Laboratories that distil under reduced pressure need a bent vacuum receiver adapter: the piece that leads distillate from a sloping condenser into an upright receiving flask, and lets a pump draw on the flask.

The user watches the drops form, so the flow must stay visible. The distillate is water, ethanol or acetone, and must pick up nothing on its way. It must not run over the greased joint or be drawn toward the pump. The adapter hangs on the condenser, held by a joint clip; a second clip holds the flask.

The user sets the hose's direction by hand, anywhere round its port. A broken hose fitting must be replaceable without losing the rest, and closures that laboratories already stock should fit the port.

| Subject | Target or limit |
|---|---|
| Yearly volume | 3,000 |
| Condenser outlet | ground cone NS 29/32 (29.2 mm at the wide end, 1 in 10 on the diameter, 32 mm long), sloping down 15° from horizontal |
| Flask neck | ground socket NS 29/32, vertical |
| Angle between the two joints | to suit both, within 2° |
| Vacuum hose | bore 7 mm; takes up to 45 N to push on and 60 N to pull off |
| Pull of the hanging hose | 10 N downward, lasting |
| Pressure | full vacuum inside, never overpressure |
| Clear way for liquid | at least 8 mm |
| Clear way for gas | at least 3 mm |
| Point where drops leave | at least 10 mm below the flask joint's ground faces |
| Free height above the flask's mouth, for clip and fingers | at least 15 mm, within 30 mm of the flask's axis |
| Size in use | at most 175 × 45 × 165 mm high |
| Mass | at most 100 g |
| Cleaning | solvent, washing machine, steam at 121 °C |

# The design

## What the vacuum and the hose do to it

The condenser slopes down 15° and the flask stands upright, so the two joints enclose 90 + 15 = 105°.

Full vacuum presses each joint together with 0.1 N/mm² × π/4 × 29.2² = 67 N. The tapers therefore seat themselves, and the clips carry only the weight and the hose's pull. On a tube 32 mm across with a 1.8 mm wall, the vacuum gives 0.1 × 16 / 1.8 = 0.9 MPa of compression, which is small for glass.

The hose is the harder load. It hangs on a side port with 10 N for hours, and it goes on and off with up to 60 N. A clear, inert body means glass, and glass in lasting tension should stay within about 6 to 7 MPa. The port decides this design.

## Keeping liquid and gas apart

| Choice | Alternative | Why the alternative loses |
|---|---|---|
| Glass body | moulded PTFE or PP | PTFE hides the drops; both creep in a taper that is wedged and heated |
| Drip tube inside the cone | plain open cone | liquid runs down the wall to the joint's lower edge, not 10 mm below it |
| Port on the jacket, below the drip tube's seal | port on the bend, above it | the pump draws condenser vapour directly, and reaches the flask only through the wet drip tube |
| Screwed-on hose connection | glass nozzle fused to the arm | its direction is fixed, a break scraps the body, and the hose is forced on against the glass |
| Connection bent 45° | straight connection | the hose's end stands 60 mm from the arm's weakest section instead of 53 mm, and the hose leaves level and must sag |

The liquid runs down the socket and the floor of a narrowing horn, through a funnel, into a drip tube 12 mm across with a 9 mm bore. The tip is cut at 25°, so drops gather at one low point. That point lies on the side away from the port, 13.5 mm below the cone's end.

On its way in, the liquid passes the lower edge of the condenser joint, where it would pick up grease. A thin PTFE sleeve, slipped over the condenser's cone, therefore seals this joint dry. Its 0.05 mm wall holds the cone 2 × 0.05 / 0.1 = 1 mm further out.

A ring seal closes the gap round the drip tube at the top. Gas has to go down the drip tube, turn in the flask and rise through the gap, which is 4.7 mm wide at the cone's end and 5.2 mm in the jacket. The liquid keeps falling.

## One glass body from socket to tip

The socket has the standard bore and a bead 36 mm across for the clip. Behind the ground zone the bore opens from 26.0 to 28.4 mm, so the grinding wheel can run out. The tube stays straight to 44 mm from the mouth, then bends and narrows from 32 to 16.6 mm to meet the ring seal.

Below the seal, a jacket 26 mm across ends in the cone. The jacket is narrower than the cone's wide end, and the step takes the flask's clip. Most walls are 1.8 mm; the cone has 2.2 mm.

The side arm's axis is 78 mm above the tip, 31 mm above the cone's wide end. Its root already reaches the jacket's shoulder, so it cannot sit much higher. The arm is 12 mm across with an 8.5 mm bore and widens to 13.5 mm at the jacket. The seal is blown round to R5 inside and outside.

## The hose's pull on the side arm

The connection's tip is 75.7 mm from the flask's axis. The arm's weakest plain section, 12 by 8.5 mm, begins at 23 mm.

- **Hanging hose:** 10 N × 52.7 mm / 127 mm³ = 4.2 MPa. The jacket's wall also flexes at the seal, where I estimate about 6 MPa, still to be tested.
- **Hose pulled off in place:** 60 N along the 45° leg acts at a lever of 24.5 mm, so 60 × 24.5 / 127 = 11.6 MPa in bending alone. That is too much for glass that may be scratched.

The hose therefore goes on and comes off while the connection is unscrewed and held in the hand. This is the main reason for a screwed port.

## A GL 14 port that swivels and seals

GL 14 is a common laboratory thread, so stocked closures fit. Its neck leaves room for a hose connection with a bore of about 4 mm.

The cap's shoulder pushes the connection's flange, and the flange squeezes a gasket against the arm's flat end. The thread only clamps. The gasket goes from 1.5 to 1.2 mm, which is 20 percent, in the last 0.3 / 2.5 × 360 = 43° of turn. A quarter turn back frees the connection to swivel all round.

The gasket must also stop the cap. The spigot's seat (7.8 mm) and the cap's pocket (12.2 mm) enclose a ring of 69 mm². The gasket's 76 mm³ fills that ring at 1.1 mm thickness, 26 percent squeeze, and later in practice, because the glass rim is rounded and the pocket starts about 0.4 mm beyond it. How steeply the torque then rises is to be tested. Half a turn of thread is left on the neck, so the thread's end does not stop the cap first.

The connection's 8.1 mm spigot has 0.2 mm of play a side in the glass. Two barbs with crests of 8.5 mm stretch the 7 mm hose by 22 percent. The cap's hole is 9.5 mm, so the cap passes over the barbs; a chamfer lets it tilt round the bend.

## Making 3,000 a year

| Piece | Material | Process | What the process asks |
|---|---|---|---|
| Glass body | borosilicate glass 3.3 | lathe work from drawn tube, annealed, both tapers ground | even walls, round seals, fire-polished rims, run-out behind the socket |
| Screw cap | PBT-GF30 | injection moulding, unscrewing core | a bore that narrows step by step, 1° draft, ribs along the pull |
| Hose connection | PP | injection moulding, splits parting in the plane of the bend, two core pins | straight tapered bores that meet at the bend; gate on a flat of the flange |
| Gasket | EPDM, 70 Shore A | die cutting from 1.5 mm strip | a flat ring; two tube punches, one inside the other |

Borosilicate withstands steam and solvents and matches the usual condensers and flasks in expansion. PBT with glass fibre keeps the thread stiff when warm. PP resists the three solvents' vapour. The gasket is EPDM, which stands acetone, ethanol and steam; silicone would bear solvent vapour but not soaking. The moulds can serve other GL 14 ware with the same bore. No drawn piece is bought in. The PTFE sleeve for the condenser joint is, ready-made for NS 29/32, and lies loose in the box; hose, clips and the flask joint's grease are the user's.

## Putting it together

1. Anneal and grind the glass body, check it for strain and gauge both tapers.
2. Stretch the gasket over the spigot until it drops onto its seat.
3. Pass the barbed end through the cap from inside, turning it round the bend, until the flange meets the shoulder.
4. Screw the cap onto the arm, aim the barbs down and tighten by hand.
5. Test for leaks and pack with the drip tip protected and the PTFE sleeve beside it.

## Check against the brief

| Target | Verdict |
|---|---|
| 3,000 a year | the processes chosen suit it; the lathe and grinding time for about 60 glass bodies a week is to be worked out |
| Both joints NS 29/32 | met: 29.2 mm, 1 in 10, 32 mm long |
| Joint angle | drawn at 105°; the 2° tolerance on the hot bend is to be tested |
| Hose of bore 7 mm | crests are 1.22 times the bore; pushing on and pulling off in place both missed, with 45 × 24.5 / 127 = 8.7 MPa and 11.6 MPa in the arm; 45 and 60 N to be tested, with the connection off the glass and, once the arm is stouter, on it |
| 10 N hanging pull | to be tested: 4.2 MPa in the arm, about 6 MPa estimated at its seal; about 7 MPa in the PP stem |
| Full vacuum | 0.9 MPa in the widest tube; tightness to be tested |
| Liquid way 8 mm | met: 9 mm in the drip tube |
| Gas way 3 mm | met: 3.4 mm at the connection's bend, the narrowest place |
| Drops 10 mm below the joint | met: 15 mm below the ground zone, 13.5 mm below the cone's end; whether fast gas carries droplets to the pump is to be tested |
| 15 mm above the flask's mouth | met: about 19 mm, under the arm's rounded seal |
| Size | met: 157 × 36 × 147 mm; 38 mm deep with the hose aimed sideways |
| Mass | met: about 32 cm³ of glass × 2.23 = 71 g, 76 g with the small pieces |
| Visible flow, nothing picked up | flow visible: met, the glass is clear except at the frosted tapers; purity: the liquid meets only glass and the PTFE sleeve, which replaces the grease in the condenser joint; the sleeve's tightness under vacuum is to be tested, and so is what vapour picks up from connection and gasket |
| Hose direction, replaceable fitting, stocked closures | met by the swivel and the GL 14 thread; whether a sideways aim holds under the 10 N pull is to be tested |
| Cleaning and steam | soaking in cold acetone and ethanol: the glass, the EPDM gasket and the PP connection stand it, the PBT cap is to be tested; washing machine and steam to be tested, with the cap slack |

The side arm remains the weak place. Forcing a hose on or off in place can break it, above all if the glass is scratched, and the shards can cut the hand. The arm needs 60 × 24.5 / 6 = 245 mm³, more than even a solid 12 mm rod has, so the port must grow to GL 18, also a stocked size; the walls of the arm and its seal have to be worked out for the same pull, at some cost in height and mass. PP also limits the port to about 121 °C, though the glass could go much hotter. This limit I accept, as the port swivels and can be renewed.

Still open, as the model that follows doesn't have it yet, is the larger port with its stouter seal. It holds up the release, and so does the test of the sleeve's tightness.

design.py (build123d, millimetres) builds the pieces and their assembly, and ends with product, the parts list, where each made piece names the folder of its shop programs. Its other words: bodies: what moves as one, the first standing still; joins: how the copies of a body hold; joints: a tree, each at 0 in the pose drawn; after: joints that move first; holds_by: the pair that keeps a setting, or hand, or load; stops: copies that meet at the end of a range; order: each copy with the way it comes from, and how far; show: about six seconds of the product at work; stands: false if it is held, hung or bolted down; mounted: what a wall, door or bench holds; comes_out: pulls right out; along: threaded on before the wire is fixed; part_of: the larger machine; yearly: how many are made in a year; spec: the ratings, loads, sizes and flows of such a product.

FILE: design.py
"""Bent vacuum receiver adapter, NS 29/32, with a GL 14 screw-on hose connection."""
from math import cos, radians, sin, tan

from build123d import *


# Ground cone and socket: NS 29/32, taper 1 in 10 on the diameter
NS_D, NS_LENGTH, NS_TAPER = 29.2, 32, 1 / 10

# Glass body; heights are above the drip tip
WALL, POLISH = 1.8, 0.5  # fire-polished rims have this radius
CONE_END, CONE_NOSE, CONE_STEP = 13.5, 1.5, 1.5  # a round nose below the ground zone, a step for the clip above it
CONE_WALL = 2.2
JACKET_D, SHOULDER_Z = 26, 84.5
NECK_D, NECK_Z = 16.6, 90
SEAL_Z, SEAL_BLEND = 85.5, 1.2  # underside of the ring seal
DRIP_D, DRIP_WALL, TIP_ANGLE = 12, 1.5, 25
LEG_ANGLE, LEG_Z, LEG_REACH = 105, 110.3, 77  # the socket's axis meets the cone's at LEG_Z, LEG_REACH behind its mouth
BEAD_D, BEAD_WIDTH = 36, 5
HORN_D, HORN_FLARE, HORN_START = 32, 2.5, 44  # the tube flares behind the socket and bends from HORN_START on
HORN = [(-27.5, 117.3, 31.2, 18), (-16.5, 111.3, 25.3, 30), (-7, 103.5, 19.4, 49), (-1.6, 96, 17, 73)]  # x, z, diameter, slope
ARM_Z, ARM_D = 78, 12
ARM_ROOT_D, ARM_FLARE = 13.5, 10  # the arm widens to the jacket over this length
ARM_BLEND = 5  # its seal is blown round, outside and inside
ARM_END, ARM_BORE = 40.5, 8.5

# Side arm and cap: round GL 14 thread, neck 13.8 and cap 14.2, both drawn plain at 14
GL_D, GL_PITCH = 14, 2.5
GL_TURNS, GL_LEAD_IN = 3.5, 1.2  # turns from the seat until the cap is free
GL_SPARE_TURNS = 0.5  # left on the neck, so that the gasket stops the cap and the thread's end does not

# Screw cap
CAP_D, CAP_LENGTH, CAP_EDGE = 18.8, 17, 0.4
CAP_DRAFT = 1
RIM_D, RIM_WIDTH = 19.6, 2
RIBS, RIB_D, RIB_ROOT = 26, 2.2, 0.3
CAP_HOLE, CAP_TOP, CAP_MOUTH = 9.5, 2, 15
HOLE_CHAMFER, HOLE_LAND = 0.6, 1  # the chamfer lets the cap tilt round the stem's bend
POCKET_D = 12.2  # a smooth pocket for flange and gasket; it is narrower than the thread's crests, so that the core unscrews
POCKET_GAP = 0.5  # from the side arm's end to the step where the thread runs out and the pocket begins

# Hose connection; its origin is the corner where the axes of its two legs meet
STEM_D, BEND_R, BEND_ANGLE = 8, 15, 45
STEM_RUN, STEM_LEG = 16, 25.5  # from the sealing face to the corner, and from there to the tip
BARBS, BARB_D, BARB_ROOT, BARB_PITCH, BARB_BACK = 2, 8.6, 6.2, 5.2, 0.9  # for vacuum hose of bore 7
RUNOUT = 3  # the stem narrows to the barbs' root over this length
FLANGE_D, FLANGE_T, FLANGE_BLEND = 11.8, 2, 0.6
GATE_FLAT = 0.25  # on the flange's rim; it keeps the gate's scar off the cap's pocket
SPIGOT_D, SPIGOT_LENGTH, SPIGOT_LEAD_IN = 8.1, 6, 0.5  # it centres the connection in the side arm's bore
SEAT_D = 7.8  # for the gasket, behind the spigot
STEM_BORE, BORE_DRAFT, BEND_WALL = 3.8, 0.6, 1.4

# Gasket, 70 Shore A, drawn at its free size; the cap squeezes it by a fifth between the flange and the side arm's end.
# Spigot and pocket shut it in: squeezed by about 30 percent it fills its room, and stops the cap.
GASKET_D, GASKET_BORE, GASKET_T, SQUEEZE = 11, 7.5, 1.5, 0.3

NS_WIDE = NS_D / 2
NS_NARROW = NS_WIDE - NS_LENGTH * NS_TAPER / 2
NOSE_R = NS_NARROW - CONE_NOSE * NS_TAPER / 2
CONE_TOP = CONE_END + CONE_NOSE + NS_LENGTH
SLOPE = LEG_ANGLE - 90
CAP_THREAD_X = ARM_END - GL_TURNS * GL_PITCH
ARM_THREAD_X = CAP_THREAD_X - GL_SPARE_TURNS * GL_PITCH
FLANGE_X = ARM_END + GASKET_T - SQUEEZE
CAP_X = FLANGE_X + FLANGE_T + CAP_TOP - CAP_LENGTH
POCKET_Z = ARM_END + POCKET_GAP - CAP_X
CORNER = Vector(FLANGE_X + STEM_RUN, 0, ARM_Z)


def falling(x, z, slope):
    """A plane at (x, 0, z) whose normal points toward +x and falls by slope."""
    return Plane((x, 0, z), x_dir=(0, 1, 0), z_dir=(cos(radians(slope)), 0, -sin(radians(slope))))


SOCKET = falling(0, LEG_Z, SLOPE).offset(-LEG_REACH)
JACKET, ARM = Plane.XY.rotated((0, 0, 180)), falling(0, ARM_Z, 0)
TIP = Plane((1.2 * POLISH - DRIP_D / 2, 0, 0)).rotated((0, -TIP_ANGLE, 0))
SEALING_FACE = Plane.YZ.offset(-STEM_RUN)
BARB_LEG, MITRE = falling(0, 0, BEND_ANGLE), falling(0, 0, BEND_ANGLE / 2)


def turned(profile, on=Plane.XY):
    """The solid of a closed profile of (r, z) or (r, z, corner radius) about the plane's normal."""
    with BuildPart() as solid:
        with BuildSketch(Plane.XZ) as section:
            Polygon(*[p[:2] for p in profile], align=None)
            for r, z, radius in (p for p in profile if len(p) == 3):
                fillet(section.vertices().sort_by_distance((r, z, 0))[0], radius)
        revolve(axis=Axis.Z)
    return on.location * solid.part


def filled(profile):
    """The profile closed along the axis."""
    return [(0, profile[0][1]), *profile, (0, profile[-1][1])]


def mouth(r, z):
    """The start of a bore's profile at a fire-polished rim."""
    return [(r + 2 * POLISH, z - 1), (r + 2 * POLISH, z), (r, z, POLISH)]


def jacket_profiles(stock=0):
    """Outside and room of cone and jacket; stock is left on the taper for grinding."""
    r, neck, wide = JACKET_D / 2, NECK_D / 2, NS_WIDE + stock
    outside = [(NOSE_R + stock, CONE_END, 1.2), (wide, CONE_TOP), (wide, CONE_TOP + CONE_STEP / 2, 0.6), (r, CONE_TOP + CONE_STEP, WALL),
               (r, SHOULDER_Z, 4), (neck, NECK_Z - 2, 3), (neck, NECK_Z)]
    room = [*mouth(NOSE_R - CONE_WALL, CONE_END), (NS_WIDE - CONE_WALL, CONE_TOP - 2, 3), (r - WALL, CONE_TOP + 0.5, 3),
            (r - WALL, SHOULDER_Z - 1, 2.2), (neck + 0.2, SEAL_Z, 1.5)]
    return outside, room


def socket_profiles(stock=0):
    """Outside and bore of the socket, from its beaded mouth to the horn; stock is left in the taper for grinding."""
    bead, r, flare = BEAD_D / 2, HORN_D / 2, NS_LENGTH + HORN_FLARE
    outside = [(bead, 0, 2), (bead, BEAD_WIDTH, 1.4), (NS_WIDE + WALL - BEAD_WIDTH * NS_TAPER / 2, BEAD_WIDTH + 0.5, 0.8),
               (NS_NARROW + WALL, NS_LENGTH, 3), (r, flare, 4), (r, HORN_START)]
    bore = [*mouth(NS_WIDE - stock, 0), (NS_NARROW - stock, NS_LENGTH), (r - WALL, flare + 0.5, 3), (r - WALL, HORN_START)]
    return outside, bore


def arm_profiles():
    """Outside and bore of the side arm with its GL 14 neck and fire-polished rim, from within the jacket outward."""
    r, crest, bore = ARM_D / 2, GL_D / 2, ARM_BORE / 2
    start, plain, slope = DRIP_D / 2 + 1, JACKET_D / 2 + ARM_FLARE, (ARM_ROOT_D - ARM_D) / 2 / ARM_FLARE
    outside = [(r + slope * (plain - start), start), (r, plain, 20), (r, ARM_THREAD_X - GL_LEAD_IN, WALL),
               (crest, ARM_THREAD_X), (crest, ARM_END - GL_LEAD_IN), (r + 0.2, ARM_END, POLISH)]
    return outside, [(bore, start), (bore, ARM_END, POLISH), (bore + 2 * POLISH, ARM_END), (bore + 2 * POLISH, ARM_END + 1)]


def funnel_profile():
    """The way through the ring seal, from the drip tube's bore up to the neck, with no ledge to hold liquid."""
    bore, neck = DRIP_D / 2 - DRIP_WALL, NECK_D / 2 - WALL
    return [(bore, -1), (bore, SEAL_Z, 4), (neck, NECK_Z - 1, 2), (neck, NECK_Z)]


def horn(wall=0):
    """The drawn-down bend from socket to neck, or with wall the room in it."""
    sections = [(SOCKET.offset(HORN_START), HORN_D), *[(falling(x, z, slope), d) for x, z, d, slope in HORN], (falling(0, NECK_Z, 90), NECK_D)]
    with BuildPart() as solid:
        for plane, d in sections:
            with BuildSketch(plane):
                Circle(d / 2 - wall)
        loft()
    return solid.part


def on_glass(point):
    """A point of the product in the glass body's own frame: z runs in from the socket's mouth, as in the lathe."""
    return [round(v, 4) for v in SOCKET.to_local_coords(Vector(point))]


def make_glass_body():
    jacket, gap = jacket_profiles()
    socket, socket_bore = socket_profiles()
    arm, arm_bore = arm_profiles()
    drip = DRIP_D / 2
    with BuildPart() as gas_path:
        # the gap round the drip tube, closed above by the ring seal, and the side arm's bore with its round throat
        add(turned([*gap, (drip, SEAL_Z, SEAL_BLEND), (drip, CONE_END - 1)]))
        add(turned(filled(arm_bore), ARM))
        fillet(gas_path.edges().filter_by(GeomType.BSPLINE), ARM_BLEND)
    with BuildPart() as body:
        # jacket with its cone, side arm, horn and socket
        add(turned(filled(jacket), JACKET))
        add(turned(filled(arm), ARM))
        fillet(body.edges().filter_by(GeomType.BSPLINE), ARM_BLEND)
        add(horn())
        add(turned(filled(socket), SOCKET))
        add(gas_path.part, mode=Mode.SUBTRACT)
        # the drip tube's slanted tip
        with BuildSketch(Plane.XY.offset(CONE_END)):
            Circle(drip)
        extrude(amount=-CONE_END - 1)
        split(bisect_by=TIP)
        # liquid path: socket, horn, funnel and drip tube
        add(turned(filled(socket_bore), SOCKET), mode=Mode.SUBTRACT)
        add(horn(WALL), mode=Mode.SUBTRACT)
        add(turned(filled(funnel_profile())), mode=Mode.SUBTRACT)
        fillet(body.faces().sort_by(Axis.Z)[0].edges(), POLISH)
    return Part([SOCKET.location.inverse() * body.part.solid()])


def cap_bore_profile():
    """Inside of the cap: plain mouth, GL 14 thread, pocket, shoulder and chamfered hole; each is narrower than the one before."""
    r, pocket, hole, slope = GL_D / 2, POCKET_D / 2, CAP_HOLE / 2, tan(radians(CAP_DRAFT))
    plain, shoulder = CAP_THREAD_X - CAP_X, CAP_LENGTH - CAP_TOP
    return [(CAP_MOUTH / 2, 0), (r + 0.3, plain - 0.3), (r, plain), (r, POCKET_Z, 0.3),
            (pocket, POCKET_Z), (pocket - slope * (shoulder - POCKET_Z), shoulder, 0.3),
            (hole + slope * HOLE_LAND, shoulder), (hole, shoulder + HOLE_LAND), (hole + HOLE_CHAMFER, CAP_LENGTH)]


def make_screw_cap():
    low = CAP_D / 2
    top = low - tan(radians(CAP_DRAFT)) * (CAP_LENGTH - RIM_WIDTH)
    with BuildPart() as cap:
        # ribbed grip, with its outer edge broken
        for z, r in ((RIM_WIDTH, low), (CAP_LENGTH, top)):
            with BuildSketch(Plane.XY.offset(z)) as grip:
                Circle(r - RIB_D / 2)
                with PolarLocations(r - RIB_D / 2, RIBS, start_angle=180 / RIBS):
                    Circle(RIB_D / 2)
                fillet([v for v in grip.vertices() if Vector(v).length < r - RIB_ROOT], RIB_ROOT)
        loft(ruled=True)
        add(turned([(top - CAP_EDGE, CAP_LENGTH), (top + CAP_EDGE, CAP_LENGTH), (top + CAP_EDGE, CAP_LENGTH - 2 * CAP_EDGE)]), mode=Mode.SUBTRACT)
        # plain rim at the mouth
        with BuildSketch():
            Circle(RIM_D / 2)
        extrude(amount=RIM_WIDTH, taper=CAP_DRAFT)
        add(turned(filled(cap_bore_profile())), mode=Mode.SUBTRACT)
    return cap.part


def stem(d, run, leg):
    """A round bar along the hose connection's bent axis, from run before the corner to leg past it."""
    end = BARB_LEG.offset(leg).origin
    with BuildPart() as bar:
        with BuildLine(Plane.XZ):
            FilletPolyline((-run, 0), (0, 0), (end.X, end.Z), radius=BEND_R)
        with BuildSketch(Plane.YZ.offset(-run)):
            Circle(d / 2)
        sweep()
    return bar.part


def bore_halves():
    """Two straight, tapered bores that meet at the mitre; their outer sides follow the bend, so that the wall stays."""
    r, slope, run = STEM_BORE / 2, tan(radians(BORE_DRAFT)), STEM_RUN + SPIGOT_LENGTH
    limit = stem(STEM_D - 2 * BEND_WALL, run + 1, STEM_LEG + 1)
    inner = turned(filled([(r + slope * run, -run), (r - slope * r, r)]), Plane.YZ).solid()
    outer = turned(filled([(r - slope * r, -r), (r + slope * STEM_LEG, STEM_LEG)]), BARB_LEG).solid()
    return inner.split(MITRE, Keep.BOTTOM) & limit, outer.split(MITRE, Keep.TOP) & limit


def hose_connection_outside():
    root, crest, flange, spigot, seat = BARB_ROOT / 2, BARB_D / 2, FLANGE_D / 2, SPIGOT_D / 2, SEAT_D / 2
    first = STEM_LEG - BARBS * BARB_PITCH
    barbs = [(STEM_D / 2, first - RUNOUT), (root, first)]
    for k in range(BARBS):
        barbs += [(crest, first + k * BARB_PITCH + BARB_BACK, 0.3), (root, first + (k + 1) * BARB_PITCH)]
    # the gasket is stretched over the spigot's lead-in and drops onto its seat; the flange blends into the stem
    foot = [(spigot - SPIGOT_LEAD_IN, -SPIGOT_LENGTH), (spigot, 2 * SPIGOT_LEAD_IN - SPIGOT_LENGTH), (spigot, -GASKET_T - 0.5), (seat, -GASKET_T - 0.1), (seat, 0, 0.2),
            (flange, 0), (flange, FLANGE_T, 0.2), (STEM_D / 2, FLANGE_T, FLANGE_BLEND), (STEM_D / 2, FLANGE_T + 1)]
    with BuildPart() as outside:
        add(stem(STEM_D, STEM_RUN - FLANGE_T - 1, first - RUNOUT))
        add(turned(filled(barbs), BARB_LEG))
        add(turned(filled(foot), SEALING_FACE))
        split(bisect_by=Plane.XY.offset(flange - GATE_FLAT), keep=Keep.BOTTOM)
    return outside.part


def make_hose_connection():
    with BuildPart() as connection:
        add(hose_connection_outside())
        add(bore_halves(), mode=Mode.SUBTRACT)
    return connection.part


def make_gasket():
    with BuildPart() as gasket:
        with BuildSketch():
            Circle(GASKET_D / 2)
            Circle(GASKET_BORE / 2, mode=Mode.SUBTRACT)
        extrude(amount=GASKET_T)
    return gasket.part


if __name__ == "__main__":
    assembly = Compound(children=[
        SOCKET.location * make_glass_body(),  # Glass body-1
        ARM.offset(CAP_X).location * make_screw_cap(),  # Screw cap-1
        Location(CORNER) * make_hose_connection(),  # Hose connection-1
        ARM.offset(FLANGE_X - GASKET_T).location * make_gasket(),  # Gasket-1
    ])

GLASS, CAP, HOSE, GASKET = "Glass body-1", "Screw cap-1", "Hose connection-1", "Gasket-1"
SLACK, UNSCREWED = 90, 360 * GL_TURNS
SEATED = 360 * SQUEEZE / GL_PITCH  # the gasket touches the glass at this turn of the cap
ON_ARM = {"at": [ARM_END, 0, ARM_Z], "axis": [1, 0, 0]}
BY_CAP = {"joint": "cap", "grip": CAP, "at": [CAP_X + CAP_LENGTH / 2, -CAP_D / 2, ARM_Z], "hold": GLASS,
          "by": [[GASKET, GLASS], [CAP, GLASS], [CAP, HOSE]], "source": "worked"}
OPENING = {**BY_CAP, "from": 0, "to": UNSCREWED, "curve": [[0, 150], [SEATED / 2, 70], [SEATED, 10], [UNSCREWED, 5]]}
BY_STEM = {"grip": HOSE, "at": list(CORNER + BARB_LEG.offset(STEM_LEG / 2).origin), "source": "estimated from usual values"}
BY_SHANK = {**BY_STEM, "at": [CAP_X + CAP_LENGTH + 5, 0, ARM_Z]}  # the straight part behind the bend, clear of the hose
BY_JACKET = {"grip": GLASS, "at": [0, 0, (CONE_TOP + ARM_Z) / 2], "source": "estimated from usual values"}

product = {
    "name": "Bent vacuum receiver adapter NS 29/32",
    "yearly": 3000,
    "pieces": {
        # the two ground tapers are frosted, and the rest is clear
        "Glass body": {"folder": "glass_body", "material": "borosilicate glass 3.3", "finish": "clear",
                       "threads": [{"male": True, "d": GL_D, "pitch": GL_PITCH,
                                    "from": on_glass((ARM_END, 0, ARM_Z)), "to": on_glass((ARM_THREAD_X, 0, ARM_Z))}]},
        "Screw cap": {"folder": "screw_cap", "material": "PBT-GF30", "finish": "#d0182a plastic",
                      "threads": [{"male": False, "d": GL_D, "pitch": GL_PITCH,
                                   "from": [0, 0, CAP_THREAD_X - CAP_X], "to": [0, 0, POCKET_Z]}]},
        "Hose connection": {"folder": "hose_connection", "material": "PP", "finish": "#dcdcdc plastic"},
        "Gasket": {"folder": "gasket", "material": "EPDM", "finish": "black rubber"},
    },
    "bodies": {"glass": [GLASS], "cap": [CAP], "connection": [HOSE, GASKET]},
    "joins": [[GASKET, HOSE, "press"]],  # stretched onto its seat, behind the wider spigot
    "joints": [
        {"name": "cap", "type": "screw", "on": "glass", "moves": "cap", **ON_ARM, "pitch": GL_PITCH, "range": [0, UNSCREWED],
         "comes_out": True, "holds_by": [GASKET, GLASS]},
        # the connection rides in the cap; off the glass it is loose there, and can be threaded out round its bend
        {"name": "swivel", "type": "hinge", "on": "cap", "moves": "connection", **ON_ARM, "after": {"cap": SLACK}, "holds_by": [GASKET, GLASS]},
    ],
    "stops": [{"joint": "cap", "at": 0, "between": [GASKET, GLASS]}],  # the torque rises as the gasket is squeezed and fills its room
    "order": [
        {"put": [GLASS]},
        {"group": "connection", "steps": [
            {"put": [HOSE]},
            {"put": [GASKET], "from": [-1, 0, 0], "travel": 8},
            {"put": [CAP], "along": HOSE}]},  # over the barbs and round the bend
        {"put": ["@connection"], "from": [1, 0, 0], "travel": 15},  # the cap is screwed on, not pushed
    ],
    "show": [
        {"move": {"cap": SLACK, "swivel": -SLACK}, "seconds": 0.8},
        {"move": {"swivel": 180 - SLACK}, "seconds": 1.2},
        {"move": {"cap": UNSCREWED, "swivel": 180 - UNSCREWED}, "seconds": 2},
        {"move": {"cap": SLACK, "swivel": -SLACK}, "seconds": 1.8},
        {"move": {"cap": 0, "swivel": 0}, "seconds": 0.6},
    ],
    "stands": False,
    "mounted": [GLASS],  # it hangs on the condenser's cone, held by a joint clip that is not part of it
    "part_of": "vacuum distillation apparatus",
    "spec": {
        "size": [156.5, 36, 147], "grams": 76,
        "mates": [[GLASS, "NS 29/32 cone"], [GLASS, "NS 29/32 socket"], [GLASS, "GL14 neck"], [CAP, "GL14 cap"]],
        # the distillate touches only glass and the PTFE sleeve on the condenser's cone; gasket and hose connection meet its vapour
        "wetted": [GLASS, HOSE, GASKET], "meets": ["water", "ethanol", "acetone", "autoclave"], "range_c": [-10, 121], "bar": -1,
        "loads": [{"in": GLASS, "bar": -1}, {"on": HOSE, "newtons": 10, "way": [0, 0, -1], "at": BY_STEM["at"]},
                  {"on": HOSE, "newtons": 45, "way": list(-BARB_LEG.z_dir), "at": BY_STEM["at"]}],
        "flows": [{"of": "water", "bar": 0, "in": list(SOCKET.offset(2).origin), "out": [0, 0, DRIP_D / 2], "bore": 8},
                  {"of": "air", "bar": -1, "in": [-DRIP_D / 2 - 2, 0, CONE_END + CONE_NOSE],
                   "out": list(CORNER + BARB_LEG.offset(STEM_LEG - 1).origin), "bore": 3}],
        "acts": [  # the hose goes on and comes off while the connection is unscrewed, which keeps its force off the glass
            {"act": "lift", "mate": "bench", **BY_JACKET, "source": "worked", "from": 0, "to": 100, "curve": [[0, 0.75], [100, 0.75]]},
            {"act": "screw cap open", **OPENING},
            {"act": "hose on barb", "mate": "vacuum hose, bore 7", **BY_SHANK, "from": 0, "to": 15, "by": ["hose stretched over the barbs"],
             "curve": [[0, 0], [4, 22], [5, 18], [9, 35], [10, 30], [15, 45]]},
            {"act": "ground joint onto the condenser", "mate": "NS 29/32 cone", **BY_JACKET, "from": 0, "to": NS_LENGTH, "by": ["PTFE sleeve"],
             "curve": [[0, 0], [NS_LENGTH - 2, 0.5], [NS_LENGTH - 0.5, 4], [NS_LENGTH, 15]]},
            {"act": "ground joint into the flask", "mate": "NS 29/32 socket", **BY_JACKET, "from": 0, "to": CONE_TOP, "by": ["grease"],
             "curve": [[0, 0], [CONE_TOP - 2, 0.5], [CONE_TOP - 0.5, 4], [CONE_TOP, 15]]},
            {"act": "aim the hose connection", "joint": "swivel", **BY_STEM, "from": 0, "to": 180, "hold": GLASS,
             "by": ["flange rubbing in the slack cap"], "curve": [[0, 5], [180, 5]]},
            {"act": "screw cap close", **BY_CAP, "from": UNSCREWED, "to": 0, "curve": [[UNSCREWED, 5], [SEATED, 10], [SEATED / 2, 115], [0, 250]]},
            {"act": "ground joint out of the flask", "mate": "NS 29/32 socket", **BY_JACKET, "from": CONE_TOP, "to": 0, "by": ["grease"],
             "curve": [[CONE_TOP, 20], [CONE_TOP - 0.5, 4], [CONE_TOP - 2, 0.5], [0, 0]]},
            {"act": "screw cap open after the run", **OPENING},
            {"act": "ground joint off the condenser", "mate": "NS 29/32 cone", **BY_JACKET, "from": NS_LENGTH, "to": 0, "by": ["PTFE sleeve"],
             "curve": [[NS_LENGTH, 20], [NS_LENGTH - 0.5, 4], [NS_LENGTH - 2, 0.5], [0, 0]]},
            {"act": "hose off the barb", "mate": "vacuum hose, bore 7", **BY_SHANK, "from": 15, "to": 0, "by": ["hose stretched over the barbs"],
             "curve": [[15, 60], [10, 45], [9, 30], [5, 25], [4, 12], [0, 0]]},
        ],
    },
}
